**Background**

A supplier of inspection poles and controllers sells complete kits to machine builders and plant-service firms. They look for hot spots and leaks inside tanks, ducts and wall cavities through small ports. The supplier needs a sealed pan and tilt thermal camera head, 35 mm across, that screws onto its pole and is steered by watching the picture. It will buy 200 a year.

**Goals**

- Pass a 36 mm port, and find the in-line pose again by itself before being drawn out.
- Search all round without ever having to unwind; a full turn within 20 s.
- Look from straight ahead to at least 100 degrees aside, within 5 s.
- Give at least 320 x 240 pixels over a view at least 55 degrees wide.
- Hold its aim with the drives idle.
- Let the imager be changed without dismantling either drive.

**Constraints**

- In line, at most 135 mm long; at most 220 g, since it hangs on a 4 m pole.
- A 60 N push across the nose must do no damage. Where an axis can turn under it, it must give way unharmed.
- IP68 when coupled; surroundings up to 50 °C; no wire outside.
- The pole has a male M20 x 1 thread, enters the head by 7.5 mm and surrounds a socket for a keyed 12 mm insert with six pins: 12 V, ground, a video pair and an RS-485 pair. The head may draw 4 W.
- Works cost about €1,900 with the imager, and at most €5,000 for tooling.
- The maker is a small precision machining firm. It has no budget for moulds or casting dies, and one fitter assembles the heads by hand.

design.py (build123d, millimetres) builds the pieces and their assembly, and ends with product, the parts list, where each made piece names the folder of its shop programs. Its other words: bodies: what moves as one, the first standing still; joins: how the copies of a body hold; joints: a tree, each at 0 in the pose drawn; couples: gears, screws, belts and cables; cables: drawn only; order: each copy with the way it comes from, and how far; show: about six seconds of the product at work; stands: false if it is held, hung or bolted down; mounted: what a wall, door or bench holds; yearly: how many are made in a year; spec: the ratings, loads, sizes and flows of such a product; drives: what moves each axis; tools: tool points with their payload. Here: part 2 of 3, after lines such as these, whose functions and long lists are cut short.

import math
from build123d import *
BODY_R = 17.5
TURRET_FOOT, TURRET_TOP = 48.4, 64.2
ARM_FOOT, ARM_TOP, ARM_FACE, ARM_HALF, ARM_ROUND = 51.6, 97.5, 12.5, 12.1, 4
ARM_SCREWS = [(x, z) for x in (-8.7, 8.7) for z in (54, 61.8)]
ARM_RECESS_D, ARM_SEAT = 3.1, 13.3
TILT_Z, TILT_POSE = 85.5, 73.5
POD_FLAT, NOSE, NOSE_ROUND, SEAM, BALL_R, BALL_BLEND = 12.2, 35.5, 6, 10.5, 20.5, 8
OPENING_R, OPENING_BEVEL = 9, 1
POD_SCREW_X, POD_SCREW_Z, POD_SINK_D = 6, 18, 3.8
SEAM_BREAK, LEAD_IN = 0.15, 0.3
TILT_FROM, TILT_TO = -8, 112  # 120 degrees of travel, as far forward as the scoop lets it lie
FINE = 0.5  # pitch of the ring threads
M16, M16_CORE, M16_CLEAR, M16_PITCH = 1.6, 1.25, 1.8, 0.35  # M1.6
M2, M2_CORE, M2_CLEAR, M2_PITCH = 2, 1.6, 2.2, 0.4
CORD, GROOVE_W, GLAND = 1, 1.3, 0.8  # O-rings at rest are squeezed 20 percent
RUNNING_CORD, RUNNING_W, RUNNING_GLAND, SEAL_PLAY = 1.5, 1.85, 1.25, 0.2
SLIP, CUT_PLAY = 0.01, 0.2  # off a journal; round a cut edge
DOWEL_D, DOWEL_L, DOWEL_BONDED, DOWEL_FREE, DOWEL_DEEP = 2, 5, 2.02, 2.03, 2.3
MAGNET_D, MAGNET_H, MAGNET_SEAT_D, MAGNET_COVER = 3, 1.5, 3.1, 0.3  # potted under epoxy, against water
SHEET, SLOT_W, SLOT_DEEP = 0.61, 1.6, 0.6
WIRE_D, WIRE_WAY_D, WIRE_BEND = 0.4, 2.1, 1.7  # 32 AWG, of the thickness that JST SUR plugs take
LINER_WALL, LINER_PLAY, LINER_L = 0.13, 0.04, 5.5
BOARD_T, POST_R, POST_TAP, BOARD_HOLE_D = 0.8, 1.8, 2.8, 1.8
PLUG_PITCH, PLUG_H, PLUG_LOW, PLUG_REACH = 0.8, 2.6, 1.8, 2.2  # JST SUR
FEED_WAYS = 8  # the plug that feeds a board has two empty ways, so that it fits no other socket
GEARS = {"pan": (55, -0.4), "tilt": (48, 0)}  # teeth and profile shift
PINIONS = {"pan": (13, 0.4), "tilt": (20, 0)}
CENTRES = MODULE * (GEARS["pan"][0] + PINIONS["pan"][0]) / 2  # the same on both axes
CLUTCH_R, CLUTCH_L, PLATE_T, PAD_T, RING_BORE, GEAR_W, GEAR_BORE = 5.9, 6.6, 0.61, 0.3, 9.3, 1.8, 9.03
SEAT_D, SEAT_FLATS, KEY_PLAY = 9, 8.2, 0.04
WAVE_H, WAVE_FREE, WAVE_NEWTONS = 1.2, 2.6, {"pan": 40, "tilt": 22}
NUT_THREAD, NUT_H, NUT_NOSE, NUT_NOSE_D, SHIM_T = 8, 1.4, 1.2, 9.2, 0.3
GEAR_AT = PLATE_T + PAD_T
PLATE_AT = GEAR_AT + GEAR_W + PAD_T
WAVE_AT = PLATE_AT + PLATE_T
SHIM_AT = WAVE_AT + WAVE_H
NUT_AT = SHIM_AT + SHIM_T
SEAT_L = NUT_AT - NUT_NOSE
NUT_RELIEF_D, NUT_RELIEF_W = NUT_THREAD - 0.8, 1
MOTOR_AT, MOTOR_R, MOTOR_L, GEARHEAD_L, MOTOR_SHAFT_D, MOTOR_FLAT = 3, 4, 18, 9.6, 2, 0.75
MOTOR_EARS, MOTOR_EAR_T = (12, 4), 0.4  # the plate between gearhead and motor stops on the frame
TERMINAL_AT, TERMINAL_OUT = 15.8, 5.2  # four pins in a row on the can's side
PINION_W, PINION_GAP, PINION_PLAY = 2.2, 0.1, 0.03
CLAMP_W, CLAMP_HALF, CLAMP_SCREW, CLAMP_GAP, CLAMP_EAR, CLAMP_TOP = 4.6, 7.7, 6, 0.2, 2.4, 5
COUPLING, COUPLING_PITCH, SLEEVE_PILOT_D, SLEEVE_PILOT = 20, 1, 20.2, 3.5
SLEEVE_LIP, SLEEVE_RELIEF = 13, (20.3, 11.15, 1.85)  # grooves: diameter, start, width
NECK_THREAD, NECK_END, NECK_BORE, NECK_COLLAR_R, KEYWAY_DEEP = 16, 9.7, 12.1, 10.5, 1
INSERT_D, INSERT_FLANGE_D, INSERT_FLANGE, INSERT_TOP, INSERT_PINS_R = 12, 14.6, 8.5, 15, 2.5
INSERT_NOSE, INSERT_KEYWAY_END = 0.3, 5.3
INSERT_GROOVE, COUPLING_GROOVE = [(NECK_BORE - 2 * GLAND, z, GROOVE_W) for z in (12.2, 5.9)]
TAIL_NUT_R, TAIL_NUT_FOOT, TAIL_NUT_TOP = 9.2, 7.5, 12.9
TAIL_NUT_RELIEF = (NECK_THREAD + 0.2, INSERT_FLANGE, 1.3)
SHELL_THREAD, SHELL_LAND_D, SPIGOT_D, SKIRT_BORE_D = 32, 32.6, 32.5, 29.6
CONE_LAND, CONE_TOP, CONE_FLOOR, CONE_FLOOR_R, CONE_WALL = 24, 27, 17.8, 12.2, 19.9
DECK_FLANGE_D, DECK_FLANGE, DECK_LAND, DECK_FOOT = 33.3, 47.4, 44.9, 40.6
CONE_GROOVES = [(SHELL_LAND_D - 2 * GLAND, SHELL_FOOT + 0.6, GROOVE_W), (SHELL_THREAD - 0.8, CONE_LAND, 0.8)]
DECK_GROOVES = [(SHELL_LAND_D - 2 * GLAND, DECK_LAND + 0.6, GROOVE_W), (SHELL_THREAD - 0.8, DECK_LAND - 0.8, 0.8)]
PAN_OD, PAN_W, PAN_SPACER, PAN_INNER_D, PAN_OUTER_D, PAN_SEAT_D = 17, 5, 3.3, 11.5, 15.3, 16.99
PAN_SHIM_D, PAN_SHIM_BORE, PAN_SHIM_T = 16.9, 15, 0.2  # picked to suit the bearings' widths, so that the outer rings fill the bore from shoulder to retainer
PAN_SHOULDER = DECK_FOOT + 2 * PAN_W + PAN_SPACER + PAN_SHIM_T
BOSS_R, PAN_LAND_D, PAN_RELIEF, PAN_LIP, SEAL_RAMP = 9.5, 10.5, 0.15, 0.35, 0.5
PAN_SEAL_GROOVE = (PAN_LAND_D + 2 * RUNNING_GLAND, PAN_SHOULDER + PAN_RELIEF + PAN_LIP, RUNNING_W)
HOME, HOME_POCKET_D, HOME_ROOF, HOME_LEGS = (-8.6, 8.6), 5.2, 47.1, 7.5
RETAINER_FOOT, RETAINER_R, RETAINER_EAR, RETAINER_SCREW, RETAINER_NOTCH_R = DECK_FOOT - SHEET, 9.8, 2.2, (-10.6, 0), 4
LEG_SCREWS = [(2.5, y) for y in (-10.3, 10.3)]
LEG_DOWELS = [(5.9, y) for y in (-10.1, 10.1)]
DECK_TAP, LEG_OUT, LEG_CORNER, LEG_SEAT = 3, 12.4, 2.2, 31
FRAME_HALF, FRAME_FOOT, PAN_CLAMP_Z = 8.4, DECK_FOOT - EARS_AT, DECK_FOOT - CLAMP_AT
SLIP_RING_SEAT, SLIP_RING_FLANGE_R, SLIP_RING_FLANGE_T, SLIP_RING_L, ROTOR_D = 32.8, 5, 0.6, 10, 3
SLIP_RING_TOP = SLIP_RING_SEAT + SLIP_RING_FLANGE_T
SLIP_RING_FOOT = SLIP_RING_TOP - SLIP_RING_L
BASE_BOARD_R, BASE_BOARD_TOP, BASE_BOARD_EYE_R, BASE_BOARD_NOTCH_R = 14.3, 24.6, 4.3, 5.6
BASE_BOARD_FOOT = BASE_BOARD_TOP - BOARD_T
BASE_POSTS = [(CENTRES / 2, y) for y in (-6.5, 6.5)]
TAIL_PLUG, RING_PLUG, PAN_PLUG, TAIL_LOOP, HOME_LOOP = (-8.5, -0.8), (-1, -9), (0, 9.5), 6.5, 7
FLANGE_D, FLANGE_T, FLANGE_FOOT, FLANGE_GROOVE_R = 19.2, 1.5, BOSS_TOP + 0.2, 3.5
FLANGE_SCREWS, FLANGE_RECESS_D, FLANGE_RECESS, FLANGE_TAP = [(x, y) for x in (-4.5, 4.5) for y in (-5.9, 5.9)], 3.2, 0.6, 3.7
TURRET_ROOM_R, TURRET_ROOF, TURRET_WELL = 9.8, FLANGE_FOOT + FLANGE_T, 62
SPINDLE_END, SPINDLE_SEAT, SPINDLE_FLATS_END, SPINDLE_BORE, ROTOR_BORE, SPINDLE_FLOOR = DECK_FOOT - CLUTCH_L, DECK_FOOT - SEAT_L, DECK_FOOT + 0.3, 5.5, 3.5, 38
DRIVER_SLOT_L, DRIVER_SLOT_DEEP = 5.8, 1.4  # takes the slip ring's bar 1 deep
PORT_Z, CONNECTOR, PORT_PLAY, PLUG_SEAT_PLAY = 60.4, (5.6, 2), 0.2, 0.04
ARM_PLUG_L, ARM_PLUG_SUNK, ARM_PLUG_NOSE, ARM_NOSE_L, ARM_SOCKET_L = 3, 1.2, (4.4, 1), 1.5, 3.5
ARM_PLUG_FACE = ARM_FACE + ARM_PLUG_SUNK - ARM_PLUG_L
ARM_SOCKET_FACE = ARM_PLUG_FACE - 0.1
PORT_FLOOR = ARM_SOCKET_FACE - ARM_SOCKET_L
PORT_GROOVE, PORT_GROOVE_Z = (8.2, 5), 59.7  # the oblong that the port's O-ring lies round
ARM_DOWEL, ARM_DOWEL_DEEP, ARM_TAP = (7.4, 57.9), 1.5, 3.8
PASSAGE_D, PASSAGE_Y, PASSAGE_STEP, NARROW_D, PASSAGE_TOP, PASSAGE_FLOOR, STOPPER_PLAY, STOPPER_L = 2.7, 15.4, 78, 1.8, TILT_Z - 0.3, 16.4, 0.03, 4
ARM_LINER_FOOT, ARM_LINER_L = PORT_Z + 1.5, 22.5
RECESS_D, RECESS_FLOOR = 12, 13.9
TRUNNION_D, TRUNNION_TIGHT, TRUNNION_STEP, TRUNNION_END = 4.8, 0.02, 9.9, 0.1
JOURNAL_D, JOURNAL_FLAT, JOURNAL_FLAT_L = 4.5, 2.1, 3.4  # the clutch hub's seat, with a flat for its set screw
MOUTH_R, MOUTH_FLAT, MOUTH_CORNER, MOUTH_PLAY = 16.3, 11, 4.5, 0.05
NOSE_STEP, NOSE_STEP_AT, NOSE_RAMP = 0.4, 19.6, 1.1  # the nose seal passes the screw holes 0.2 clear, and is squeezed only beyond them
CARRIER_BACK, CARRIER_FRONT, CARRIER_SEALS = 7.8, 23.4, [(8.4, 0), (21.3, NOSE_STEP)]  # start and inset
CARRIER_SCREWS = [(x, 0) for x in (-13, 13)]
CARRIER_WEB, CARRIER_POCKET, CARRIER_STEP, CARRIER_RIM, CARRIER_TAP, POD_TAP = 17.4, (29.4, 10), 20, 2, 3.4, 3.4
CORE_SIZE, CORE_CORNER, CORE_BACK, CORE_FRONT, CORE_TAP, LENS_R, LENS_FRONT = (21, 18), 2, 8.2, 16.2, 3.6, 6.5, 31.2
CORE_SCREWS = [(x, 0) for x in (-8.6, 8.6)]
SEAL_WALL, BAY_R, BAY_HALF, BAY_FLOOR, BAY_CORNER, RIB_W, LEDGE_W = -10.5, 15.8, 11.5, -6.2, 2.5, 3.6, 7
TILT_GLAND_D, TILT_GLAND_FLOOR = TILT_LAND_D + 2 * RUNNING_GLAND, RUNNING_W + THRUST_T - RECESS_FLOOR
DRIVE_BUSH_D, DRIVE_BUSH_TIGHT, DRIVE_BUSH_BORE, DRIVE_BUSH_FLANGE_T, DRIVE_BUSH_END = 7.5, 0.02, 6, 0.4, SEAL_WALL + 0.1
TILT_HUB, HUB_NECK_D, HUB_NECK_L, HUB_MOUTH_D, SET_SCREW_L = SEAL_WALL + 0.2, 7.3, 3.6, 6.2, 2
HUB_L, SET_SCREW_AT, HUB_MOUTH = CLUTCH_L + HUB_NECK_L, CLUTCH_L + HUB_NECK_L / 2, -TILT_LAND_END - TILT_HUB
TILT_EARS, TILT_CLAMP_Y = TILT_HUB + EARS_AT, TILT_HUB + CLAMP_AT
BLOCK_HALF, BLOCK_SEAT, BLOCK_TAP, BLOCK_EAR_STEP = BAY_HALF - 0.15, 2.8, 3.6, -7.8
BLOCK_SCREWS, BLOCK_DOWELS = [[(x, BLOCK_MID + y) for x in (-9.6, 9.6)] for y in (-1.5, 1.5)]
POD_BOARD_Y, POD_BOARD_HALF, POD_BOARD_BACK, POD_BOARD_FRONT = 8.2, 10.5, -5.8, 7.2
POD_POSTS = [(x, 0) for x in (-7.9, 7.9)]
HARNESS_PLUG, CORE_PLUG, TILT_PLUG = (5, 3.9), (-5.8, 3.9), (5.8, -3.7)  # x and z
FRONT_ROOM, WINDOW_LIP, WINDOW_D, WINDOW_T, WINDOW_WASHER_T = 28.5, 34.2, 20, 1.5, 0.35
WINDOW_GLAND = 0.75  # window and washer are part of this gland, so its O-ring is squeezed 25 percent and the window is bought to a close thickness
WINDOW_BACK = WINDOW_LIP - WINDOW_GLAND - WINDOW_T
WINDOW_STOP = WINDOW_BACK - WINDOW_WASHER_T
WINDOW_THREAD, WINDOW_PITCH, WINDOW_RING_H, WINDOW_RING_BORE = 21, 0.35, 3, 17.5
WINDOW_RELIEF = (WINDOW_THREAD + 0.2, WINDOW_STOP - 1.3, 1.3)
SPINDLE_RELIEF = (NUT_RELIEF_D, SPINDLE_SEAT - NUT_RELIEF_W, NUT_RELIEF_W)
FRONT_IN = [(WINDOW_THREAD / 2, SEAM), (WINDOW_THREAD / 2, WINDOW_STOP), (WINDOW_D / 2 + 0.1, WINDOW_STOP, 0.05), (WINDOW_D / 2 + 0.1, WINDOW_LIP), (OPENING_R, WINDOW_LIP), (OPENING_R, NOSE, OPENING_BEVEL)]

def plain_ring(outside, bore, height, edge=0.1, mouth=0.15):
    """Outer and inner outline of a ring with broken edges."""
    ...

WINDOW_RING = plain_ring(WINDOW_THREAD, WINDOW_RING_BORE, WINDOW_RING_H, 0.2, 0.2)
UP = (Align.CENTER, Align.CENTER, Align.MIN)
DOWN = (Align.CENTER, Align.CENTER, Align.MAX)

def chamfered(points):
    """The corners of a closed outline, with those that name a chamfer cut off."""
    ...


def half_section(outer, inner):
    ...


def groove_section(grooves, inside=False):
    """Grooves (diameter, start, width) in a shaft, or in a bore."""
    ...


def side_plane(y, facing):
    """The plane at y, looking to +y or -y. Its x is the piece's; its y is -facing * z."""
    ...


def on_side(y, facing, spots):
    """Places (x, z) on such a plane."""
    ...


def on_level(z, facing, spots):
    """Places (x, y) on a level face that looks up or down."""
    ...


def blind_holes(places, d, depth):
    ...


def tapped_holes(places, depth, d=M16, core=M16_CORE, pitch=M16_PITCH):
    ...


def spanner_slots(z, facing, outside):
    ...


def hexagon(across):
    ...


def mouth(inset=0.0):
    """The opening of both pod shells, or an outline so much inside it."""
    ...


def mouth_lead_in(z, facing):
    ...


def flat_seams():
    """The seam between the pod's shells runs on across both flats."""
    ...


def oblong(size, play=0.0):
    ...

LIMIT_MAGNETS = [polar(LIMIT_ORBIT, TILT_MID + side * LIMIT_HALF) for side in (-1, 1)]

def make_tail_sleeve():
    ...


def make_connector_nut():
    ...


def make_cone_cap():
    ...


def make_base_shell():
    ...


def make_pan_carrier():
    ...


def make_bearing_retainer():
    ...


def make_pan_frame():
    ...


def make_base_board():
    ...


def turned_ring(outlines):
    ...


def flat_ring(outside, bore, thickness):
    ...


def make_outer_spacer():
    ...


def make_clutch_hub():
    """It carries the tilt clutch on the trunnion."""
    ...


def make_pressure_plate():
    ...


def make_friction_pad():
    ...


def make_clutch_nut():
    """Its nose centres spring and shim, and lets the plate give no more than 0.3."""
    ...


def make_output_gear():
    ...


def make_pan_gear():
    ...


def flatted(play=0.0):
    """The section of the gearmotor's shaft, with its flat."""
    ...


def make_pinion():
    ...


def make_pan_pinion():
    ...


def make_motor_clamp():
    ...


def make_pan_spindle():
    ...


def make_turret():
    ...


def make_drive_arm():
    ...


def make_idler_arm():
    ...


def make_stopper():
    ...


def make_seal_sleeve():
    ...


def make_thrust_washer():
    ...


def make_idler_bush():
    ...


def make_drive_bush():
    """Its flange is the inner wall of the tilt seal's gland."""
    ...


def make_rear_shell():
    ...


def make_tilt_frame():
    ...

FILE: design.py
def make_pod_board():
    """Its x is the pod's, and its y points to the pod's back."""
    with BuildPart() as board:
        with BuildSketch():
            with Locations((0, -(POD_BOARD_FRONT + POD_BOARD_BACK) / 2)):
                RectangleRounded(2 * POD_BOARD_HALF, POD_BOARD_FRONT - POD_BOARD_BACK, 1)
            with Locations(*POD_POSTS):
                Circle(BOARD_HOLE_D / 2, mode=Mode.SUBTRACT)
        extrude(amount=BOARD_T)
    return board.part


def core_outline(play=0.0):
    with BuildSketch() as outline:
        RectangleRounded(CORE_SIZE[0] + 2 * play, CORE_SIZE[1] + 2 * play, CORE_CORNER + play)
    return outline.sketch


def carrier_pocket():
    with BuildSketch() as outline:
        SlotOverall(*CARRIER_POCKET)
    return outline.sketch


def make_core_carrier():
    with BuildPart() as carrier:
        extrude(Pos(0, 0, CARRIER_BACK) * mouth(MOUTH_PLAY), NOSE_STEP_AT - CARRIER_BACK)
        extrude(Pos(0, 0, NOSE_STEP_AT) * mouth(NOSE_STEP + MOUTH_PLAY), CARRIER_FRONT - NOSE_STEP_AT)
        chamfer(carrier.edges().group_by(Axis.Z)[0] + carrier.edges().group_by(Axis.Z)[-1], 0.2)
        for z, inset in CARRIER_SEALS:
            extrude(Pos(0, 0, z) * (mouth(-1) - mouth(inset + GLAND)), GROOVE_W, mode=Mode.SUBTRACT)
        extrude(core_outline(0.2), CORE_FRONT, mode=Mode.SUBTRACT)  # the imager seats on bare metal, which aims and cools it
        extrude(Pos(0, 0, CARRIER_WEB) * carrier_pocket(), CARRIER_FRONT, mode=Mode.SUBTRACT)
        extrude(Pos(0, 0, CARRIER_STEP) * mouth(CARRIER_RIM), CARRIER_FRONT, mode=Mode.SUBTRACT)
        blind_holes(on_level(CARRIER_FRONT, 1, [(0, 0)]), 2 * LENS_R + 0.2, CARRIER_FRONT)
        blind_holes(on_level(CARRIER_WEB, 1, CORE_SCREWS + CARRIER_SCREWS), M16_CLEAR, CARRIER_WEB)
        for side in (-1, 1):
            spots = [(x, POD_SCREW_Z) for x in (-POD_SCREW_X, POD_SCREW_X)]
            tapped_holes(on_side(side * (MOUTH_FLAT - MOUTH_PLAY), side, spots), POD_TAP, M2, M2_CORE, M2_PITCH)
    return carrier.part


def front_section():
    with BuildSketch(Plane.XZ) as section:
        Polygon(*chamfered([(BODY_R, SEAM, SEAM_BREAK), (BODY_R, NOSE), *FRONT_IN[::-1]]), align=None)
        fillet(section.vertices().group_by(Axis.Y)[-1].sort_by(Axis.X)[-1], NOSE_ROUND)
    return section.sketch


def make_front_shell():
    with BuildPart() as shell:
        revolve(front_section(), Axis.Z)
        revolve(groove_section([WINDOW_RELIEF], inside=True), Axis.Z, mode=Mode.SUBTRACT)
        Box(3 * BODY_R, 2 * POD_FLAT, 3 * NOSE, mode=Mode.INTERSECT)
        flat_seams()
        extrude(mouth(NOSE_STEP), FRONT_ROOM, mode=Mode.SUBTRACT)
        extrude(mouth(), NOSE_STEP_AT, mode=Mode.SUBTRACT)
        loft([Pos(0, 0, NOSE_STEP_AT) * mouth(), Pos(0, 0, NOSE_STEP_AT + NOSE_RAMP) * mouth(NOSE_STEP)], ruled=True, mode=Mode.SUBTRACT)
        mouth_lead_in(SEAM, -1)
        for side in (-1, 1):
            with Locations(*on_side(side * POD_FLAT, side, [(x, POD_SCREW_Z) for x in (-POD_SCREW_X, POD_SCREW_X)])):
                CounterSinkHole(M2_CLEAR / 2, POD_SINK_D / 2, 2, 90)
    return shell.part


def make_window_washer():
    return flat_ring(WINDOW_D - CUT_PLAY, WINDOW_RING_BORE, WINDOW_WASHER_T)


def make_window_ring():
    with BuildPart() as ring:
        revolve(half_section(*WINDOW_RING), Axis.Z)
        spanner_slots(0, -1, WINDOW_THREAD)
    return ring.part


# ================================================================ bought parts
def cross_recess(z, across, depth):
    with BuildPart() as recess:
        with Locations((0, 0, z)):
            Box(across, 0.45, depth, align=DOWN)
            Box(0.45, across, depth, align=DOWN)
            Cone(across / 5, across / 2, depth, align=DOWN, mode=Mode.INTERSECT)
    return recess.part


def screw_section(d, length, head):
    return half_section([(d / 2, -length, 0.12 * d), *head], [(0, -length), (0, head[-1][1])])


def cap_screw(length):  # ISO 4762 M1.6
    with BuildPart() as screw:
        revolve(screw_section(M16, length, [(M16 / 2, 0), (1.5, 0), (1.5, 1.6, 0.12)]), Axis.Z)
        extrude(Pos(0, 0, 0.72) * hexagon(1.5), 1, mode=Mode.SUBTRACT)
    return screw.part


def pan_screw(length):  # ISO 7045 M1.6
    with BuildPart() as screw:
        revolve(screw_section(M16, length, [(M16 / 2, 0), (1.6, 0), (1.6, 0.58), (1.0, 1.3)]), Axis.Z)
        add(cross_recess(1.3, 1.7, 0.8), mode=Mode.SUBTRACT)
    return screw.part


def make_arm_screw():  # JCIS 10-70 type 3 pan head, M1.6 x 4
    with BuildPart() as screw:
        revolve(screw_section(M16, 4, [(M16 / 2, 0), (1.4, 0), (1.4, 0.8, 0.25)]), Axis.Z)
        add(cross_recess(0.8, 1.8, 0.65), mode=Mode.SUBTRACT)
    return screw.part


def make_spindle_screw():  # JCIS 10-70 type 1 pan head, M2 x 4
    with BuildPart() as screw:
        revolve(screw_section(M2, 4, [(M2 / 2, 0), (1.5, 0), (1.5, 0.6, 0.2)]), Axis.Z)
        add(cross_recess(0.6, 2, 0.8), mode=Mode.SUBTRACT)
    return screw.part


def make_pod_screw():  # JCIS 10-70 type 3 countersunk head, M2 x 4
    with BuildPart() as screw:
        revolve(screw_section(M2, 4, [(M2 / 2, -0.9), (1.75, -0.15), (1.75, 0)]), Axis.Z)
        add(cross_recess(0, 2.2, 1), mode=Mode.SUBTRACT)
    return screw.part


def make_set_screw():  # ISO 4026 M2
    with BuildPart() as screw:
        revolve(screw_section(M2, SET_SCREW_L, [(M2 / 2, 0)]), Axis.Z)
        extrude(hexagon(0.9), -0.78, mode=Mode.SUBTRACT)
    return screw.part


def rod(d, length, edge=0.2):
    return turned_ring(([(d / 2, 0, edge), (d / 2, length, edge)], [(0, 0), (0, length)]))


def o_ring(bore, cord=CORD):
    with BuildPart() as ring:
        Torus((bore + cord) / 2, cord / 2)
    return ring.part


def laid_ring(outline):
    """An O-ring as it lies in a groove that isn't round."""
    with BuildPart() as ring:
        path = outline.wire()
        with BuildSketch(Plane(origin=path @ 0, z_dir=path % 0)):
            Circle(CORD / 2)
        sweep(path=path)
    return ring.part


def pod_ring(inset):
    return laid_ring(mouth(inset + GLAND - CORD / 2))


def liner(hole, length):
    return flat_ring(hole - LINER_PLAY, hole - LINER_PLAY - 2 * LINER_WALL, length)


def wave_spring():
    return flat_ring(2 * CLUTCH_R, RING_BORE, WAVE_H + 0.1)


def make_pan_bearing_outer():
    """With its balls, cage and seals."""
    race, lip = PAN_OD / 2 - 0.65, PAN_INNER_D / 2 + 0.1
    return turned_ring(([(PAN_OD / 2, 0, 0.2), (PAN_OD / 2, PAN_W, 0.2)], [(race, 0), (race, 0.15), (lip, 0.15), (lip, PAN_W - 0.15), (race, PAN_W - 0.15), (race, PAN_W)]))


def make_pan_bearing_inner():
    return turned_ring(plain_ring(PAN_INNER_D, SEAT_D, PAN_W, 0, 0.2))


def make_motor_case():
    with BuildPart() as case:
        Cylinder(MOTOR_R, MOTOR_L, align=DOWN)
        chamfer(case.edges().filter_by(GeomType.CIRCLE), 0.2)
        with BuildSketch(Plane.XY.offset(-GEARHEAD_L)):
            SlotOverall(*MOTOR_EARS, rotation=90)
        extrude(amount=-MOTOR_EAR_T)
        with Locations((0, 0, -TERMINAL_AT)):
            Box(2, TERMINAL_OUT, 4 * PLUG_PITCH + 0.2, align=(Align.CENTER, Align.MIN, Align.CENTER))
        blind_holes([Location()], MOTOR_SHAFT_D + 0.04, 4)
    return case.part


def make_motor_shaft():
    with BuildPart() as shaft:
        Cylinder(MOTOR_SHAFT_D / 2, 4, align=DOWN)
        extrude(flatted(), PINION_GAP + PINION_W)
    return shaft.part


def make_slip_ring_stator():
    with BuildPart() as stator:
        with Locations((0, 0, SLIP_RING_FOOT)):
            add(rod(2 * MOTOR_R, SLIP_RING_L))
        with Locations((0, 0, SLIP_RING_SEAT)):  # flange, which seats on the frame
            Cylinder(SLIP_RING_FLANGE_R, SLIP_RING_FLANGE_T, align=UP)
        blind_holes(on_level(SLIP_RING_TOP, 1, [(0, 0)]), ROTOR_D + 0.05, 8)
    return stator.part


def make_slip_ring_rotor():
    with BuildPart() as rotor:
        with Locations((0, 0, SLIP_RING_TOP - 8)):
            add(rod(ROTOR_D, 11))
        with BuildSketch(Plane.XY.offset(SLIP_RING_TOP + 0.1)):  # driving bar
            SlotOverall(DRIVER_SLOT_L - 0.4, SLOT_W - 0.3)
        extrude(amount=SPINDLE_END + DRIVER_SLOT_DEEP - SLIP_RING_TOP - 0.5)
    return rotor.part


def make_connector_insert():
    r, flange = INSERT_D / 2, INSERT_FLANGE_D / 2
    with BuildPart() as insert:
        revolve(half_section([(r, INSERT_NOSE, 0.4), (r, INSERT_FLANGE), (flange, INSERT_FLANGE), (flange, NECK_END), (r, NECK_END), (r, INSERT_TOP, 0.4)],
                             [(4.5, INSERT_NOSE, 0.4), (4.5, 6), (0, 6), (0, INSERT_TOP)]), Axis.Z)
        revolve(groove_section([INSERT_GROOVE, COUPLING_GROOVE]), Axis.Z, mode=Mode.SUBTRACT)
        with Locations((r, 0, NECK_END)):  # key for the cone's neck
            Box(2.4, SLOT_W - 0.1, KEYWAY_DEEP - 0.1, align=UP)
        with Locations((r, 0, 0)):  # keyway for the pole's socket
            Box(1.6, 2, INSERT_KEYWAY_END, align=UP, mode=Mode.SUBTRACT)
        with Locations((0, 0, 2)), PolarLocations(INSERT_PINS_R, 6, 30):
            Cylinder(0.4, INSERT_TOP - 1, align=UP)
    return insert.part


def upright_plug(ways):
    """A mated JST SUR plug and top-entry socket."""
    width = (ways - 1) * PLUG_PITCH
    with BuildPart() as plug:
        Box(width + 3, 2.1, PLUG_H - 1, align=UP)
        Box(width + 1.6, 1.5, PLUG_H, align=UP)
    return plug.part


def lying_plug(ways):
    """A mated JST SUR plug and side-entry socket, its wires leaving to -y."""
    width = (ways - 1) * PLUG_PITCH
    with BuildPart() as plug:
        Box(width + 3, 2.7, PLUG_LOW, align=UP)
        with Locations((0, 0, PLUG_LOW / 2)):
            Box(width + 1.6, PLUG_REACH, PLUG_LOW - 0.4, align=(Align.CENTER, Align.MAX, Align.CENTER))
    return plug.part


def plug_nose(play=0.0):
    """The section of the arm plug's nose: one end is square, which keys it."""
    length, width = ARM_PLUG_NOSE[0] + play, ARM_PLUG_NOSE[1] + play
    with BuildSketch() as outline:
        SlotOverall(length, width)
        Rectangle(length / 2, width, align=(Align.MIN, Align.CENTER))
    return outline.sketch


def make_arm_socket():
    with BuildPart() as socket:
        extrude(oblong(CONNECTOR), ARM_SOCKET_L)
        chamfer(socket.edges().group_by(Axis.Z)[-1], 0.2)
        extrude(plug_nose(-0.02), ARM_NOSE_L, mode=Mode.SUBTRACT)
    return socket.part


def make_arm_plug():
    with BuildPart() as plug:
        extrude(oblong(CONNECTOR), -ARM_PLUG_L)
        chamfer(plug.edges().group_by(Axis.Z)[-1], 0.2)
        extrude(plug_nose(), ARM_NOSE_L)
        chamfer(plug.edges().group_by(Axis.Z)[-1], LEAD_IN)
    return plug.part


def make_home_switch():
    with BuildPart() as switch:
        Box(4, 3, 1.5, align=DOWN)
        with GridLocations(PLUG_PITCH, 0, 3, 1):
            Box(0.4, 0.4, HOME_LEGS, align=DOWN)
    return switch.part


def make_imager():
    with BuildPart() as core:
        extrude(Pos(0, 0, CORE_BACK) * core_outline(), CORE_FRONT - CORE_BACK)
        revolve(half_section([(LENS_R, CORE_FRONT), (LENS_R, LENS_FRONT, 0.5)], [(0, CORE_FRONT), (0, LENS_FRONT - 1.2), (3.5, LENS_FRONT - 1.2), (5, LENS_FRONT)]), Axis.Z)
        blind_holes(on_level(CORE_FRONT, 1, CORE_SCREWS), M16, CORE_TAP)
    return core.part


def make_desiccant():
    with BuildPart() as pad:
        Box(14, 2.4, 5, align=UP)
        fillet(pad.edges().filter_by(Axis.Z), 1)
    return pad.part


# ================================================================ places
HERE = Location()
POD = Pos(0, 0, TILT_Z) * Rot(0, -TILT_POSE, 0)
AXLE = Pos(0, 0, TILT_Z) * side_plane(0, 1).location  # z along the tilt axis, fixed in the arms
FLIP = Rot(180, 0, 0)
DRIVES = [Pos(0, 0, DECK_FOOT) * FLIP, POD * Location(Plane((0, TILT_HUB, 0), (0, 0, -1), (0, 1, 0)))]  # pan, tilt; x points to the motor
HUBS = [DRIVES[0], AXLE * Pos(0, 0, TILT_HUB)]
MOTORS = [drive * Pos(CENTRES, 0, MOTOR_AT) * FLIP for drive in DRIVES]
CLAMPS = [Location(Plane((CENTRES, 0, PAN_CLAMP_Z), (0, 1, 0), (1, 0, 0))), Location(Plane((0, 0, PAN_CLAMP_Z), (0, 1, 0), (-1, 0, 0))), POD * Pos(0, TILT_CLAMP_Y, -CENTRES) * FLIP]
PAN_BEARINGS = [Pos(0, 0, z) for z in (PAN_SHOULDER - PAN_W, DECK_FOOT)]
SHAFTS = [MOTORS[0], MOTORS[1] * Rot(0, 0, 180 / PINIONS["tilt"][0])]  # each pinion turns a gap to its gear
ARM_PLUG, ARM_SOCKET, PORT_BACK = [on_side(-y, 1, [(0, PORT_Z)])[0] for y in (ARM_PLUG_FACE, ARM_SOCKET_FACE, PORT_FLOOR)]
TAIL_SOCKET, RING_SOCKET, PAN_SOCKET = [Pos(*spot, BASE_BOARD_FOOT) * Rot(0, 0, turn) * FLIP for spot, turn in ((TAIL_PLUG, 90), (RING_PLUG, 0), (PAN_PLUG, 0))]
HOME_SOCKET, HOME_SWITCH = [Pos(*HOME, z) * Rot(0, 0, 45) for z in (BASE_BOARD_TOP, HOME_ROOF)]
HARNESS_SOCKET, CORE_SOCKET, TILT_SOCKET = [POD * on_side(POD_BOARD_Y, -1, [spot])[0] * Rot(0, 0, turn) for spot, turn in ((HARNESS_PLUG, 180), (CORE_PLUG, 180), (TILT_PLUG, 0))]


def seal_at(groove):
    return Pos(0, 0, groove[1] + groove[2] / 2)


if __name__ == "__main__":
    plate, pad, spring, shim, nut = make_pressure_plate(), make_friction_pad(), wave_spring(), flat_ring(2 * CLUTCH_R, RING_BORE, SHIM_T), make_clutch_nut()
    case, shaft, clamp, tail_seal = make_motor_case(), make_motor_shaft(), make_motor_clamp(), o_ring(INSERT_GROOVE[0])
    long_screw, clamp_screw, short_screw, core_screw, arm_screw = cap_screw(12), pan_screw(6), pan_screw(3), pan_screw(4), make_arm_screw()
    pod_screw, spindle_screw = make_pod_screw(), make_spindle_screw()
    dowel, magnet, shell_seal = rod(DOWEL_D, DOWEL_L), rod(MAGNET_D, MAGNET_H), o_ring(CONE_GROOVES[0][0])
    pan_outer, pan_inner = make_pan_bearing_outer(), make_pan_bearing_inner()
    port_liner = liner(WIRE_WAY_D, LINER_L)
    assembly = Compound(children=[
        HERE * make_base_shell(),  # Base shell-1
        HERE * make_cone_cap(),  # Cone cap-1
        HERE * make_tail_sleeve(),  # Tail sleeve-1
        HERE * make_connector_nut(),  # Connector nut-1
        HERE * make_connector_insert(),  # Connector insert-1
        seal_at(INSERT_GROOVE) * tail_seal,  # Connector seal-1
        seal_at(COUPLING_GROOVE) * tail_seal,  # Coupling seal-1
        *[seal_at(grooves[0]) * shell_seal for grooves in (DECK_GROOVES, CONE_GROOVES)],  # Shell seal
        HERE * make_pan_carrier(),  # Pan carrier-1
        *[place * pan_outer for place in PAN_BEARINGS],  # Pan bearing outer ring
        *[place * pan_inner for place in PAN_BEARINGS],  # Pan bearing inner ring
        Pos(0, 0, DECK_FOOT + PAN_W + PAN_SHIM_T) * make_outer_spacer(),  # Outer spacer-1
        Pos(0, 0, DECK_FOOT + PAN_W) * flat_ring(PAN_SHIM_D, PAN_SHIM_BORE, PAN_SHIM_T),  # Spacer shim-1

        seal_at(PAN_SEAL_GROOVE) * o_ring(PAN_LAND_D, RUNNING_CORD),  # Pan seal-1
        Pos(0, 0, RETAINER_FOOT) * make_bearing_retainer(),  # Bearing retainer-1
        Pos(*RETAINER_SCREW, RETAINER_FOOT) * FLIP * short_screw,  # Retainer screw-1
        HOME_SWITCH * make_home_switch(),  # Home switch-1
        HERE * make_pan_frame(),  # Pan frame-1
        *[place * dowel for place in on_level(DECK_FOOT + DOWEL_DEEP, -1, LEG_DOWELS)],  # Dowel
        *[place * long_screw for place in on_level(LEG_SEAT, -1, LEG_SCREWS)],  # Frame screw
        HERE * make_slip_ring_stator(),  # Slip ring stator-1
        HERE * make_slip_ring_rotor(),  # Slip ring rotor-1
        Pos(0, 0, BASE_BOARD_FOOT) * make_base_board(),  # Base board-1
        *[place * short_screw for place in on_level(BASE_BOARD_FOOT, -1, BASE_POSTS)],  # Board screw
        TAIL_SOCKET * upright_plug(FEED_WAYS),  # Tail plug-1
        RING_SOCKET * upright_plug(6),  # Base plug-1
        PAN_SOCKET * upright_plug(4),  # Pan motor plug-1
        HOME_SOCKET * upright_plug(3),  # Home plug-1

        *[place * case for place in MOTORS],  # Gearmotor
        *[place * shaft for place in SHAFTS],  # Gearmotor shaft
        SHAFTS[0] * Pos(0, 0, PINION_GAP) * make_pan_pinion(),  # Pan pinion-1
        SHAFTS[1] * Pos(0, 0, PINION_GAP) * make_pinion(),  # Pinion-1
        *[place * clamp for place in CLAMPS],  # Motor clamp
        *[place * Pos(x, 0, CLAMP_EAR) * clamp_screw for place in CLAMPS for x in (-CLAMP_SCREW, CLAMP_SCREW)],  # Clamp screw
        HUBS[1] * make_clutch_hub(),  # Clutch hub-1
        *[place * plate for place in (HUBS[0], *[hub * Pos(0, 0, PLATE_AT) for hub in HUBS])],  # Pressure plate
        *[place * Pos(0, 0, z) * pad for place in HUBS for z in (PLATE_T, PLATE_AT - PAD_T)],  # Friction pad
        DRIVES[0] * Pos(0, 0, GEAR_AT) * make_pan_gear(),  # Pan gear-1
        DRIVES[1] * Pos(0, 0, GEAR_AT) * make_output_gear(),  # Output gear-1
        HUBS[0] * Pos(0, 0, WAVE_AT) * spring,  # Pan wave spring-1
        HUBS[1] * Pos(0, 0, WAVE_AT) * spring,  # Tilt wave spring-1
        *[place * Pos(0, 0, SHIM_AT) * shim for place in HUBS],  # Clutch shim
        *[place * Pos(0, 0, NUT_AT) * nut for place in HUBS],  # Clutch nut
        HUBS[1] * Pos(-JOURNAL_FLAT - SET_SCREW_L, 0, SET_SCREW_AT) * Rot(0, -90, 0) * make_set_screw(),  # Set screw-1

        HERE * make_turret(),  # Turret-1
        HERE * make_pan_spindle(),  # Pan spindle-1
        Pos(0, 0, TURRET_ROOF - GLAND + CORD / 2) * o_ring(2 * FLANGE_GROOVE_R),  # Spindle seal-1
        *[place * spindle_screw for place in on_level(FLANGE_FOOT + FLANGE_RECESS, -1, FLANGE_SCREWS)],  # Spindle screw
        *[place * magnet for place in (Pos(*HOME, TURRET_FOOT + MAGNET_COVER), *on_side(ARM_FACE + MAGNET_COVER, 1, LIMIT_MAGNETS))],  # Magnet
        side_plane(GLAND - CORD / 2 - ARM_FACE, -1) * Pos(0, PORT_GROOVE_Z) * laid_ring(oblong(PORT_GROOVE, CORD)),  # Port seal-1
        *[on_side(side * (ARM_FACE + ARM_DOWEL_DEEP - 0.1), -side, [(-side * ARM_DOWEL[0], ARM_DOWEL[1])])[0] * dowel for side in (-1, 1)],  # Dowel
        *[place * port_liner for place in (PORT_BACK, AXLE * Pos(0, 0, -TRUNNION_END - LINER_L))],  # Port liner
        ARM_SOCKET * make_arm_socket(),  # Arm socket-1
        ARM_PLUG * make_arm_plug(),  # Arm plug-1
        HERE * make_drive_arm(),  # Drive arm-1
        HERE * make_idler_arm(),  # Idler arm-1
        *[place * arm_screw for side in (-1, 1) for place in on_side(side * ARM_SEAT, side, ARM_SCREWS)],  # Arm screw
        Pos(0, -PASSAGE_Y, ARM_LINER_FOOT) * liner(NARROW_D, ARM_LINER_L),  # Arm liner-1
        Pos(0, -PASSAGE_Y, ARM_FOOT + 0.1) * make_stopper(),  # Stopper-1
        AXLE * make_seal_sleeve(),  # Seal sleeve-1
        AXLE * Pos(0, 0, -RECESS_FLOOR) * make_thrust_washer(),  # Thrust washer-1
        AXLE * make_idler_bush(),  # Idler bush-1

        POD * make_rear_shell(),  # Rear shell-1
        AXLE * make_drive_bush(),  # Drive bush-1
        AXLE * Pos(0, 0, TILT_GLAND_FLOOR - RUNNING_W / 2) * o_ring(DRIVE_BUSH_BORE, RUNNING_CORD),  # Tilt seal-1
        *[POD * place * dowel for place in on_level(BAY_FLOOR + DOWEL_DEEP, -1, BLOCK_DOWELS)],  # Dowel
        POD * make_tilt_frame(),  # Tilt frame-1
        *[POD * place * long_screw for place in on_level(BLOCK_SEAT, 1, BLOCK_SCREWS) + on_level(CARRIER_WEB, 1, CARRIER_SCREWS)],  # Frame screw
        POD * side_plane(POD_BOARD_Y, 1).location * make_pod_board(),  # Pod board-1
        *[POD * place * short_screw for place in on_side(POD_BOARD_Y + BOARD_T, 1, POD_POSTS)],  # Board screw
        HARNESS_SOCKET * lying_plug(FEED_WAYS),  # Harness plug-1
        CORE_SOCKET * lying_plug(6),  # Pod plug-1
        TILT_SOCKET * lying_plug(4),  # Tilt motor plug-1
        POD * make_core_carrier(),  # Core carrier-1
        POD * Pos(0, 0, CARRIER_SEALS[0][0] + GROOVE_W / 2) * pod_ring(0),  # Pod seal-1
        POD * Pos(0, 0, CARRIER_SEALS[1][0] + GROOVE_W / 2) * pod_ring(NOSE_STEP),  # Nose seal-1
        POD * make_imager(),  # Imager-1
        *[POD * place * core_screw for place in on_level(CARRIER_WEB, 1, CORE_SCREWS)],  # Core screw
        POD * Pos(0, LENS_R + 1.25, CARRIER_STEP) * make_desiccant(),  # Desiccant-1
        POD * make_front_shell(),  # Front shell-1
        *[POD * place * pod_screw for side in (-1, 1) for place in on_side(side * POD_FLAT, side, [(x, POD_SCREW_Z) for x in (-POD_SCREW_X, POD_SCREW_X)])],  # Pod screw
        POD * Pos(0, 0, WINDOW_LIP - WINDOW_GLAND / 2) * o_ring(2 * OPENING_R),  # Window seal-1
        POD * Pos(0, 0, WINDOW_BACK) * rod(WINDOW_D, WINDOW_T, 0.1),  # Window-1
        POD * Pos(0, 0, WINDOW_STOP) * make_window_washer(),  # Window washer-1
        POD * Pos(0, 0, WINDOW_STOP - WINDOW_RING_H) * make_window_ring(),  # Window ring-1
    ])


# ================================================================ wiring
def spot(place, *xyz):
    return (place * Pos(*xyz)).position


def wire(colour, *corners):
    """One 32 AWG wire through (body, point) corners, each bent round."""
    points = [Vector(point) for _, point in corners]
    ways = [(b - a).normalized() for a, b in zip(points, points[1:])]
    through = [(corners[0][0], points[0], ways[0])]
    for (body, _), point, before, after in zip(corners[1:], points[1:], ways, ways[1:]):
        lead = WIRE_BEND * math.tan(math.radians(before.get_angle(after)) / 2)
        through += [(body, point - before * lead, before), (body, point + after * lead, after)] if lead > 0.2 else [(body, point, after)]
    through.append((corners[-1][0], points[-1], ways[-1]))
    apart = [now for now, later in zip(through, through[1:]) if (later[1] - now[1]).length > 0.3] + through[-1:]
    return {"d": WIRE_D, "finish": f"{colour} plastic", "through": [[body, [round(v, 3) for v in point], [round(v, 3) for v in way]] for body, point, way in apart]}


def on(body, place, *points):
    return [(body, spot(place, *point)) for point in points]


def wiring():
    wires = []
    loop = PLUG_H + WIRE_BEND
    for k, colour in enumerate(("red", "black", "yellow", "white", "blue", "green")):
        pin, lane = (k - 2.5) * PLUG_PITCH, (k - 2.5) * WIRE_D
        feed = pin + PLUG_PITCH  # the empty ways lie at one end
        # connector insert to base board, with a loop that lets the cone come off
        angle = math.radians((270, 330, 210, 150, 30, 90)[k])
        x, y, dip = INSERT_PINS_R * math.cos(angle), INSERT_PINS_R * math.sin(angle), loop + 1
        out, level = TAIL_LOOP + lane, BASE_BOARD_FOOT - dip
        wires.append(wire(colour, *on("base", HERE, (x, y, INSERT_TOP + 1), (x, y, level), (out, -lane, level), (out, out, level), (lane - 3, out, level)), *on("base", TAIL_SOCKET, (feed, 0, dip), (feed, 0, PLUG_H))))
        # base board to the slip ring's stator: cut 15 mm longer, as are the motors' leads
        wires.append(wire(colour, *on("base", RING_SOCKET, (pin, 0, PLUG_H), (pin, 0, loop)), *on("base", HERE, (lane, 0, BASE_BOARD_FOOT - loop), (lane, 0, SLIP_RING_FOOT))))
        # the slip ring's rotor to the arm socket, which is soldered on outside the port: cut 15 mm longer, the spare coiled in the spindle
        column, row = (k // 2 - 1) * WIRE_D, (k % 2 - 0.5) * WIRE_D  # in the lined ways the six lie three by two
        wires.append(wire(colour, *on("turret", HERE, (column, row, SLIP_RING_TOP + 3), (column, row, PORT_Z + row), (column, -PORT_FLOOR, PORT_Z + row))))
        # the arm plug to the pod board: drawn through the loose arm on a pull thread, and passed through seal and hub; the harness plug is pressed on at the open mouth
        # cut 25 mm longer, the spare folded beside the board
        run, height = -PASSAGE_Y - row, POD_BOARD_Y - PLUG_LOW / 2
        turn = HARNESS_PLUG[1] + PLUG_REACH + WIRE_BEND
        between = lane - PLUG_PITCH  # midway between the harness plug and the pod plug
        wires.append(wire(colour, *on("turret", HERE, (column, -ARM_FACE - ARM_PLUG_SUNK, PORT_Z - row), (column, run, PORT_Z - row), (column, run, TILT_Z + row), (column, 0, TILT_Z + row)),
                          *on("pod", POD, (between, height - 2 * WIRE_BEND, 0), (between, height, 0), (between, height, turn), (HARNESS_PLUG[0] + feed, height, turn), (HARNESS_PLUG[0] + feed, height, turn - WIRE_BEND))))
        # pod board to the imager's own lead: cut 15 mm longer, the spare folded behind the imager
        x, back = CORE_PLUG[0] + pin, CORE_PLUG[1] + PLUG_REACH
        wires.append(wire(colour, *on("pod", POD, (x, height, back), (x, height, turn), (x, 2, turn), (x, -1, back + 0.4), (x, -5, back + 0.4), (x, -5, CORE_BACK))))
    for k, colour in enumerate(("red", "blue", "yellow", "white")):
        pin = (k - 1.5) * PLUG_PITCH  # the two phases of each motor, from the terminals on its side
        terminal, out = (0, TERMINAL_OUT, pin - TERMINAL_AT), (0, TERMINAL_OUT + WIRE_BEND, pin - TERMINAL_AT)
        wires.append(wire(colour, *on("base", MOTORS[0], terminal, out), *on("base", HERE, (CENTRES - 4, PAN_PLUG[1] + pin / 2, BASE_BOARD_FOOT - loop)),
                          *on("base", PAN_SOCKET, (pin, 0, loop), (pin, 0, PLUG_H))))
        beside = [(-along, TERMINAL_OUT - 0.5, pin - TERMINAL_AT) for along in (1, 2)]
        wires.append(wire(colour, *on("pod", MOTORS[1], *beside), *on("pod", TILT_SOCKET, (pin, -PLUG_REACH - 1, PLUG_LOW / 2), (pin, -PLUG_REACH, PLUG_LOW / 2))))
    for k, colour in enumerate(("red", "black", "blue")):
        pin = (k - 1) * PLUG_PITCH  # home switch to base board, with a loop that lets the board come out
        wires.append(wire(colour, *on("base", HOME_SOCKET, (pin, 0, PLUG_H), (pin, 0, 6 + pin), (pin - HOME_LOOP, 0, 6 + pin), (pin - HOME_LOOP, 0, 12 - pin), (pin, 0, 12 - pin)),
                          *on("base", HOME_SWITCH, (pin, 0, -HOME_LEGS))))
    return wires


# ================================================================ the product
def copies(name, *numbers):
    return [f"{name}-{number}" for number in numbers]


def first(*names):
    return [f"{name}-1" for name in names]


def made(name, material, finish, **more):
    return {name: {"folder": name.lower().replace(" ", "_"), "material": material, "finish": finish, **more}}


def thread(male, d, z_from, z_to, pitch=FINE, at=(0, 0)):
    return {"male": male, "d": d, "pitch": pitch, "from": [*at, z_from], "to": [*at, z_to]}


def put(names, way, travel=30, **more):
    return {"put": [names] if isinstance(names, str) else names, "from": list(way), "travel": travel, **more}


def stretched_on(names):
    return {"put": [names] if isinstance(names, str) else names, "in_place": "opened"}


def clutch(n):
    """From the first pad to the nut; n is 1 for pan and 2 for tilt."""
    gear, spring = (first("Pan gear", "Pan wave spring"), first("Output gear", "Tilt wave spring"))[n - 1]
    return [f"Friction pad-{2 * n - 1}", gear, f"Friction pad-{2 * n}", f"Pressure plate-{n + 1}", spring, f"Clutch shim-{n}", f"Clutch nut-{n}"]


def motor_group(n, name, pinion, way):
    """A gearmotor with its pinion, built on the bench."""
    return {"group": f"{name} motor", "steps": [{"put": [f"Gearmotor-{n}", f"Gearmotor shaft-{n}"]}, put(pinion, way, 8)]}


def bought_spring(axis):
    name = f"crest-to-crest wave spring washer {RING_BORE} x {2 * CLUTCH_R}, 3 turns, {WAVE_FREE} free, {WAVE_NEWTONS[axis]} N at {WAVE_H}"
    return {"bought": name, "finish": "stainless steel", "material": "stainless spring steel 301", "grams": 0.2, "flexible": True}


def bought_ring(name, grams):
    return {"bought": f"O-ring {name}", "finish": "black rubber", "material": "rubber NBR", "grams": grams}


def pan_bearing(n):
    return [f"Pan bearing outer ring-{n}", f"Pan bearing inner ring-{n}"]


ALLOY, STAINLESS, BLACK = "aluminium 6061-T6", "stainless steel 303", "#2b2b2e anodised aluminium"
ABOVE, BELOW, NEAR, FAR, RIGHT, LEFT = (0, 0, 1), (0, 0, -1), (0, -1, 0), (0, 1, 0), (1, 0, 0), (-1, 0, 0)
AHEAD = tuple(spot(POD, 0, 0, 1) - POD.position)
BEHIND = tuple(-v for v in AHEAD)
# A can-stack stepper, 8 long, is the kind of motor that fits across the pod with a four-stage head. The imager is a narrow board core: a cased 21 x 21 one doesn't fit.
GEARMOTOR = "planetary gear stepper motor 8 x 18, side terminals, 20 steps, 500:1, two phases 5 V 0.1 A, 40 mNm at 15 rpm"
SLIP_RING = "flanged capsule slip ring 8 x 10, 6 gold ways, 1 A"
PAN_BEARING = "ball bearing 689-2RS 9x17x5, rubber seals on both sides"
RATIOS, CLUTCH_SLIP = {axis: GEARS[axis][0] / PINIONS[axis][0] for axis in GEARS}, {"pan": 0.1, "tilt": 0.055}

product = {
    "name": "Pan and tilt thermal inspection head, 35 mm",
    "yearly": 200,
    "pieces": {
        **made("Base shell", ALLOY, BLACK, threads=[thread(False, SHELL_THREAD, CONE_LAND + 0.5, CONE_TOP + 0.3), thread(False, SHELL_THREAD, DECK_LAND - 0.5, DECK_FOOT - 0.3)]),
        **made("Cone cap", ALLOY, BLACK, threads=[thread(True, SHELL_THREAD, CONE_LAND + 0.9, CONE_TOP - 0.5), thread(True, NECK_THREAD, NECK_END, SLEEVE_LIP)]),
        **made("Tail sleeve", ALLOY, "#1c1c1e gloss anodised aluminium", threads=[thread(False, COUPLING, SLEEVE_PILOT, SLEEVE_RELIEF[1], COUPLING_PITCH)]),
        **made("Connector nut", ALLOY, BLACK, threads=[thread(False, NECK_THREAD, TAIL_NUT_TOP, INSERT_FLANGE + TAIL_NUT_RELIEF[2])]),
        **made("Pan carrier", ALLOY, BLACK, threads=[thread(True, SHELL_THREAD, DECK_FOOT + 0.5, DECK_LAND - 0.9)]),
        **made("Outer spacer", ALLOY, "aluminium"),
        **made("Bearing retainer", "stainless steel 304", "stainless steel"),
        **made("Pan frame", ALLOY, "aluminium"),
        **made("Base board", "FR4", "green"),
        **made("Pan pinion", STAINLESS, "stainless steel"),
        **made("Pinion", STAINLESS, "stainless steel"),
        **made("Motor clamp", ALLOY, "aluminium"),
        **made("Clutch hub", STAINLESS, "stainless steel", threads=[thread(True, NUT_THREAD, SEAT_L + NUT_RELIEF_W, CLUTCH_L)]),
        **made("Pressure plate", "stainless steel 304", "stainless steel"),
        **made("Friction pad", "phenolic laminate", "brown plastic"),
        **made("Pan gear", "brass C360", "brass"),
        **made("Output gear", "brass C360", "brass"),
        **made("Clutch nut", "brass C360", "brass", threads=[thread(False, NUT_THREAD, -NUT_NOSE, NUT_H)]),
        **made("Turret", ALLOY, BLACK),
        **made("Pan spindle", STAINLESS, "stainless steel", threads=[thread(True, NUT_THREAD, SPINDLE_END, SPINDLE_RELIEF[1])]),
        **made("Drive arm", ALLOY, BLACK),
        **made("Idler arm", ALLOY, BLACK),
        **made("Stopper", ALLOY, "aluminium"),
        **made("Seal sleeve", STAINLESS, "stainless steel"),
        **made("Thrust washer", "PTFE", "black plastic"),
        **made("Idler bush", "acetal (POM)", "black plastic"),
        **made("Drive bush", "phosphor bronze", "bronze"),
        **made("Rear shell", ALLOY, BLACK),
        **made("Tilt frame", ALLOY, "aluminium"),
        **made("Pod board", "FR4", "green"),
        **made("Core carrier", ALLOY, BLACK),
        **made("Front shell", ALLOY, BLACK, threads=[thread(False, WINDOW_THREAD, FRONT_ROOM, WINDOW_RELIEF[1], WINDOW_PITCH)]),
        **made("Window washer", "PTFE", "black plastic"),
        **made("Window ring", ALLOY, BLACK, threads=[thread(True, WINDOW_THREAD, 0, WINDOW_RING_H, WINDOW_PITCH)]),
        "Gearmotor": {"bought": GEARMOTOR, "finish": "steel", "material": "steel", "grams": 4.4},
        "Gearmotor shaft": {"bought": GEARMOTOR, "finish": "steel", "material": "steel", "grams": 0.2},
        "Slip ring stator": {"bought": SLIP_RING, "finish": "black plastic", "material": "PC", "grams": 1.2},
        "Slip ring rotor": {"bought": SLIP_RING, "finish": "gold", "material": "PC", "grams": 0.3},
        "Pan bearing outer ring": {"bought": PAN_BEARING, "finish": "steel", "material": "bearing steel 100Cr6", "grams": 2.7},
        "Pan bearing inner ring": {"bought": PAN_BEARING, "finish": "steel", "material": "bearing steel 100Cr6", "grams": 1.4},
        "Imager": {"bought": "thermal camera board core 384 x 288 with 3.6 mm lens and lead, 65 x 50 degrees, analogue video, 3.3 V 0.5 W", "finish": "dark grey paint", "material": "aluminium", "grams": 12,
                   "threads": [thread(False, M16, CORE_FRONT, CORE_FRONT - CORE_TAP, M16_PITCH, at) for at in CORE_SCREWS]},
        "Window": {"bought": "germanium window 20 x 1.5, thickness +-0.05, hard carbon coated, clear from 8 to 14 um", "finish": "#0a0a0c gloss", "material": "glass", "grams": 2.5},
        "Connector insert": {"bought": "keyed connector insert 12 mm, 6 gold pins, 2 A, IP68", "finish": "black plastic", "material": "PBT-GF30", "grams": 2.2},
        "Tail plug": {"bought": "JST SUR 8-way keyed plug and top-entry socket, 0.5 A", "finish": "white plastic", "material": "PA6", "grams": 0.07},
        "Base plug": {"bought": "JST SUR 6-way keyed plug and top-entry socket, 0.5 A", "finish": "white plastic", "material": "PA6", "grams": 0.06},
        "Pan motor plug": {"bought": "JST SUR 4-way keyed plug and top-entry socket, 0.5 A", "finish": "white plastic", "material": "PA6", "grams": 0.05},
        "Home plug": {"bought": "JST SUR 3-way keyed plug and top-entry socket, 0.5 A", "finish": "white plastic", "material": "PA6", "grams": 0.04},
        "Harness plug": {"bought": "JST SUR 8-way keyed plug and side-entry socket, 0.5 A", "finish": "white plastic", "material": "PA6", "grams": 0.07},
        "Pod plug": {"bought": "JST SUR 6-way keyed plug and side-entry socket, 0.5 A", "finish": "white plastic", "material": "PA6", "grams": 0.06},
        "Tilt motor plug": {"bought": "JST SUR 4-way keyed plug and side-entry socket, 0.5 A", "finish": "white plastic", "material": "PA6", "grams": 0.05},
        "Arm socket": {"bought": "nano strip 6-way keyed socket 5.6 x 2 x 3.5, 1 A", "finish": "black plastic", "material": "PBT-GF30", "grams": 0.1},
        "Arm plug": {"bought": "nano strip 6-way keyed plug 5.6 x 2 x 3 with 32 AWG lead, 1 A", "finish": "black plastic", "material": "PBT-GF30", "grams": 0.08},
        "Home switch": {"bought": "Hall sensor DRV5033FA, TO-92, 3.3 V 3 mA", "finish": "black plastic", "material": "bakelite", "grams": 0.1},
        "Desiccant": {"bought": "silica gel desiccant pad 14 x 5 x 2.4, self-adhesive", "finish": "white paper", "material": "card", "grams": 0.2},
        "Port liner": {"bought": "thin-wall PET sleeve 1.8 x 0.13 x 5.5, a grommet for the wires", "finish": "black plastic", "material": "PET", "grams": 0.01},
        "Arm liner": {"bought": "thin-wall PET sleeve 1.5 x 0.13 x 22.5, a grommet for the wires", "finish": "black plastic", "material": "PET", "grams": 0.02},
        "Pan wave spring": bought_spring("pan"),
        "Tilt wave spring": bought_spring("tilt"),
        "Clutch shim": {"bought": f"shim washer {RING_BORE} x {2 * CLUTCH_R} x {SHIM_T}, picked from 0.1 to 0.5", "finish": "stainless steel", "material": "stainless steel 304", "grams": 0.1},
        "Spacer shim": {"bought": f"shim washer {PAN_SHIM_BORE} x {PAN_SHIM_D} x {PAN_SHIM_T}, picked from 0.1 to 0.5 in steps of 0.05", "finish": "stainless steel", "material": "stainless steel 304", "grams": 0.08},
        "Pod seal": bought_ring("28 x 1 NBR", 0.08),
        "Nose seal": bought_ring("27 x 1 NBR", 0.08),
        "Port seal": bought_ring("7 x 1 NBR", 0.02),
        "Pan seal": bought_ring("10.5 x 1.5 NBR, 50 Shore A", 0.08),
        "Tilt seal": bought_ring("6 x 1.5 NBR, 50 Shore A", 0.05),
        "Shell seal": {"bought": "ORING 31x1"},
        "Connector seal": {"bought": "ORING 10.5x1"},
        "Coupling seal": {"bought": "ORING 10.5x1"},
        "Spindle seal": {"bought": "ORING 7x1"},
        "Window seal": {"bought": "ORING 18x1"},
        "Magnet": {"bought": "MAGNET 3x1.5"},
        "Dowel": {"bought": "ISO2338 2x5", "material": STAINLESS, "finish": "stainless steel"},
        "Set screw": {"bought": "ISO4026 M2x2"},
        "Frame screw": {"bought": "ISO4762 M1.6x12"},
        "Clamp screw": {"bought": "ISO7045 M1.6x6"},
        "Board screw": {"bought": "ISO7045 M1.6x3"},
        "Core screw": {"bought": "ISO7045 M1.6x4"},
        "Retainer screw": {"bought": "ISO7045 M1.6x3"},
        "Arm screw": {"bought": "cross recess pan head screw JCIS 10-70 type 3, M1.6 x 4, black stainless", "finish": "blackened steel", "material": "stainless steel 304", "grams": 0.09,
                      "threads": [thread(True, M16, 0, -4, M16_PITCH)]},
        "Pod screw": {"bought": "cross recess countersunk screw JCIS 10-70 type 3, M2 x 4, black stainless", "finish": "blackened steel", "material": "stainless steel 304", "grams": 0.11,
                      "threads": [thread(True, M2, -0.9, -4, M2_PITCH)]},
        "Spindle screw": {"bought": "cross recess pan head screw JCIS 10-70 type 1, M2 x 4, stainless", "finish": "stainless steel", "material": "stainless steel 304", "grams": 0.1,
                          "threads": [thread(True, M2, 0, -4, M2_PITCH)]},
    },
    "bodies": {
        "base": first("Base shell"),
        "turret": [*first("Turret", "Pan spindle", "Spindle seal", "Slip ring rotor", "Port seal", "Arm socket", "Arm plug", "Drive arm", "Idler arm", "Arm liner", "Stopper", "Seal sleeve", "Thrust washer",
                          "Idler bush", "Clutch hub", "Pressure plate", "Set screw"), *clutch(1), *clutch(2), *copies("Port liner", 1, 2), *copies("Magnet", 1, 2, 3), *copies("Dowel", 3, 4),
                   *copies("Pan bearing inner ring", 1, 2), *copies("Spindle screw", 1, 2, 3, 4), *copies("Arm screw", *range(1, 9))],
        "pod": [*first("Rear shell", "Drive bush", "Tilt seal", "Tilt frame", "Pod board", "Tilt motor plug", "Core carrier", "Pod seal", "Nose seal", "Imager", "Desiccant", "Front shell", "Window seal", "Window",
                       "Window washer", "Window ring"), "Gearmotor-2", "Motor clamp-3", *copies("Clamp screw", 5, 6), *copies("Frame screw", 3, 4, 5, 6), *copies("Board screw", 3, 4),
                *first("Harness plug", "Pod plug"), *copies("Dowel", 5, 6), *copies("Core screw", 1, 2), *copies("Pod screw", 1, 2, 3, 4)],
        "pan pinion": ["Gearmotor shaft-1", "Pan pinion-1"],
        "tilt pinion": ["Gearmotor shaft-2", "Pinion-1"],
    },
    "joins": [
        # The outer rings sit 0.01 tight, all that their play allows; shoulder and retainer hold them endwise.
        *[[f"Pan bearing outer ring-{n}", "Pan carrier-1", "press"] for n in (1, 2)],
        ["Drive bush-1", "Rear shell-1", "press"],  # up to its flange, on the dry side of the seal
        ["Idler bush-1", "Idler arm-1", "press"],  # its flange is trapped beside the pod
        ["Seal sleeve-1", "Drive arm-1", "press"],  # against the floor of the recess, with sealant
        ["Arm plug-1", "Arm socket-1", "press"],  # the contacts' own grip
        # Retaining compound; on the stopper it also seals.
        ["Pan pinion-1", "Gearmotor shaft-1", "glue"], ["Pinion-1", "Gearmotor shaft-2", "glue"], ["Stopper-1", "Drive arm-1", "glue"],
        ["Pressure plate-1", "Pan spindle-1", "glue"],  # it fills the play on the flats, and cures under the spring's load
        *[[f"Dowel-{n}", seat, "glue"] for n, seat in enumerate(["Pan carrier-1"] * 2 + ["Turret-1"] * 2 + ["Rear shell-1"] * 2, 1)],
        # Epoxy.
        ["Port liner-1", "Turret-1", "glue"], *[[piece, "Drive arm-1", "glue"] for piece in ("Port liner-2", "Arm liner-1", "Arm plug-1")], ["Home switch-1", "Pan carrier-1", "glue"],
        *[[f"Magnet-{n}", seat, "glue"] for n, seat in enumerate(["Turret-1"] + ["Idler arm-1"] * 2, 1)],
        ["Desiccant-1", "Core carrier-1", "glue"],  # by its own backing
        # The clamp screws take 0.04 N m.
        ["Gearmotor-1", "Motor clamp-1", "clamp"], ["Slip ring stator-1", "Motor clamp-2", "clamp"], ["Gearmotor-2", "Motor clamp-3", "clamp"],
        *[[plug, "Base board-1", "solder"] for plug in first("Tail plug", "Base plug", "Pan motor plug", "Home plug")],
        *[[plug, "Pod board-1", "solder"] for plug in first("Harness plug", "Pod plug", "Tilt motor plug")],
    ],
    "joints": [
        {"name": "pan", "type": "hinge", "on": "base", "moves": "turret", "at": [0, 0, TURRET_FOOT], "axis": ABOVE, "range": [-180, 180]},
        {"name": "tilt", "type": "hinge", "on": "turret", "moves": "pod", "at": [0, 0, TILT_Z], "axis": NEAR, "range": [TILT_FROM - TILT_POSE, TILT_TO - TILT_POSE]},
        {"name": "pan pinion", "type": "hinge", "on": "base", "moves": "pan pinion", "at": tuple(MOTORS[0].position), "axis": ABOVE},
        {"name": "tilt pinion", "type": "hinge", "on": "pod", "moves": "tilt pinion", "at": tuple(MOTORS[1].position), "axis": NEAR},
    ],
    "couples": [
        {"follows": "pan pinion", "drive": "pan", "ratio": -RATIOS["pan"], "between": ["Pan pinion-1", "Pan gear-1"]},
        {"follows": "tilt pinion", "drive": "tilt", "ratio": RATIOS["tilt"], "between": ["Pinion-1", "Output gear-1"]},
    ],
    # The peaks are the torques at which the clutches slip. At 0.9 for the mesh, the gearmotor's 40 mNm give 152 at the pan gear (55:13) and 86 at the tilt gear (48:20).
    # While a clutch slips its gearmotor gives 26 mNm; if the pads' friction rises to 0.35, pan holds 148 and tilt 81, and it gives 39 at most.
    # Seals, wires and the pod's weight ask about 28 mNm of pan and 15 of tilt; to break away after storage, with three times the O-rings' friction, 60 and 25.
    "drives": [
        {"joint": "pan", "by": ["Gearmotor-1", "Gearmotor shaft-1"], "rated": 0.08, "peak": CLUTCH_SLIP["pan"], "speed": 21, "brake": False},
        {"joint": "tilt", "by": ["Gearmotor-2", "Gearmotor shaft-2"], "rated": 0.04, "peak": CLUTCH_SLIP["tilt"], "speed": 25, "brake": False},
    ],
    "tools": [{"on": "Window-1", "at": tuple(spot(POD, 0, 0, NOSE)), "payload_kg": 0}],  # it carries only its own imager
    # Rails: 12 V, 0.3 A from the controller through the connector insert, fuse and diode; 5 V, 0.6 A from the base board's 1 A converter;
    #   3.3 V from a regulator on each board, 0.03 A in the base and 0.2 A in the pod.
    # Connector insert: 12 V, ground, video, video return, RS-485 A and B; six wires to Tail plug.
    # Pan motor (5 V, 0.1 A a phase): the base board's DRV8835; four wires from Pan motor plug.
    # Home switch (3.3 V, 3 mA): an input of the base board's controller; three wires from Home plug.
    # Slip ring: 5 V at 0.37 A, ground, video, video return, two serial lines; six wires from Base plug, six from its rotor to Arm socket, and six from Arm plug to Harness plug.
    # Tilt motor (5 V, 0.1 A a phase): the pod board's DRV8835; four wires from Tilt motor plug.
    # Tilt marks: two linear Hall sensors on the pod board, where the field between the magnets passes zero at 3 mT a degree. One marks straight ahead,
    #   where the pod parks to pass a port, and its field ends the travel 8 degrees on; the other marks the far end. The lug stops the pod 1.6 degrees beyond either.
    # Imager: 3.3 V, ground, video, return, two serial lines; six wires from Pod plug.
    # Angles are counted in motor steps from these marks. No brakes, encoders or stop button: the bridges let go 0.3 s after the last command.
    "cables": wiring(),
    "order": [
        motor_group(1, "pan", "Pan pinion-1", ABOVE),
        motor_group(2, "tilt", "Pinion-1", NEAR),
        {"group": "spindle", "steps": [{"put": ["Pan spindle-1"]}, put("Spindle seal-1", ABOVE, 10)]},
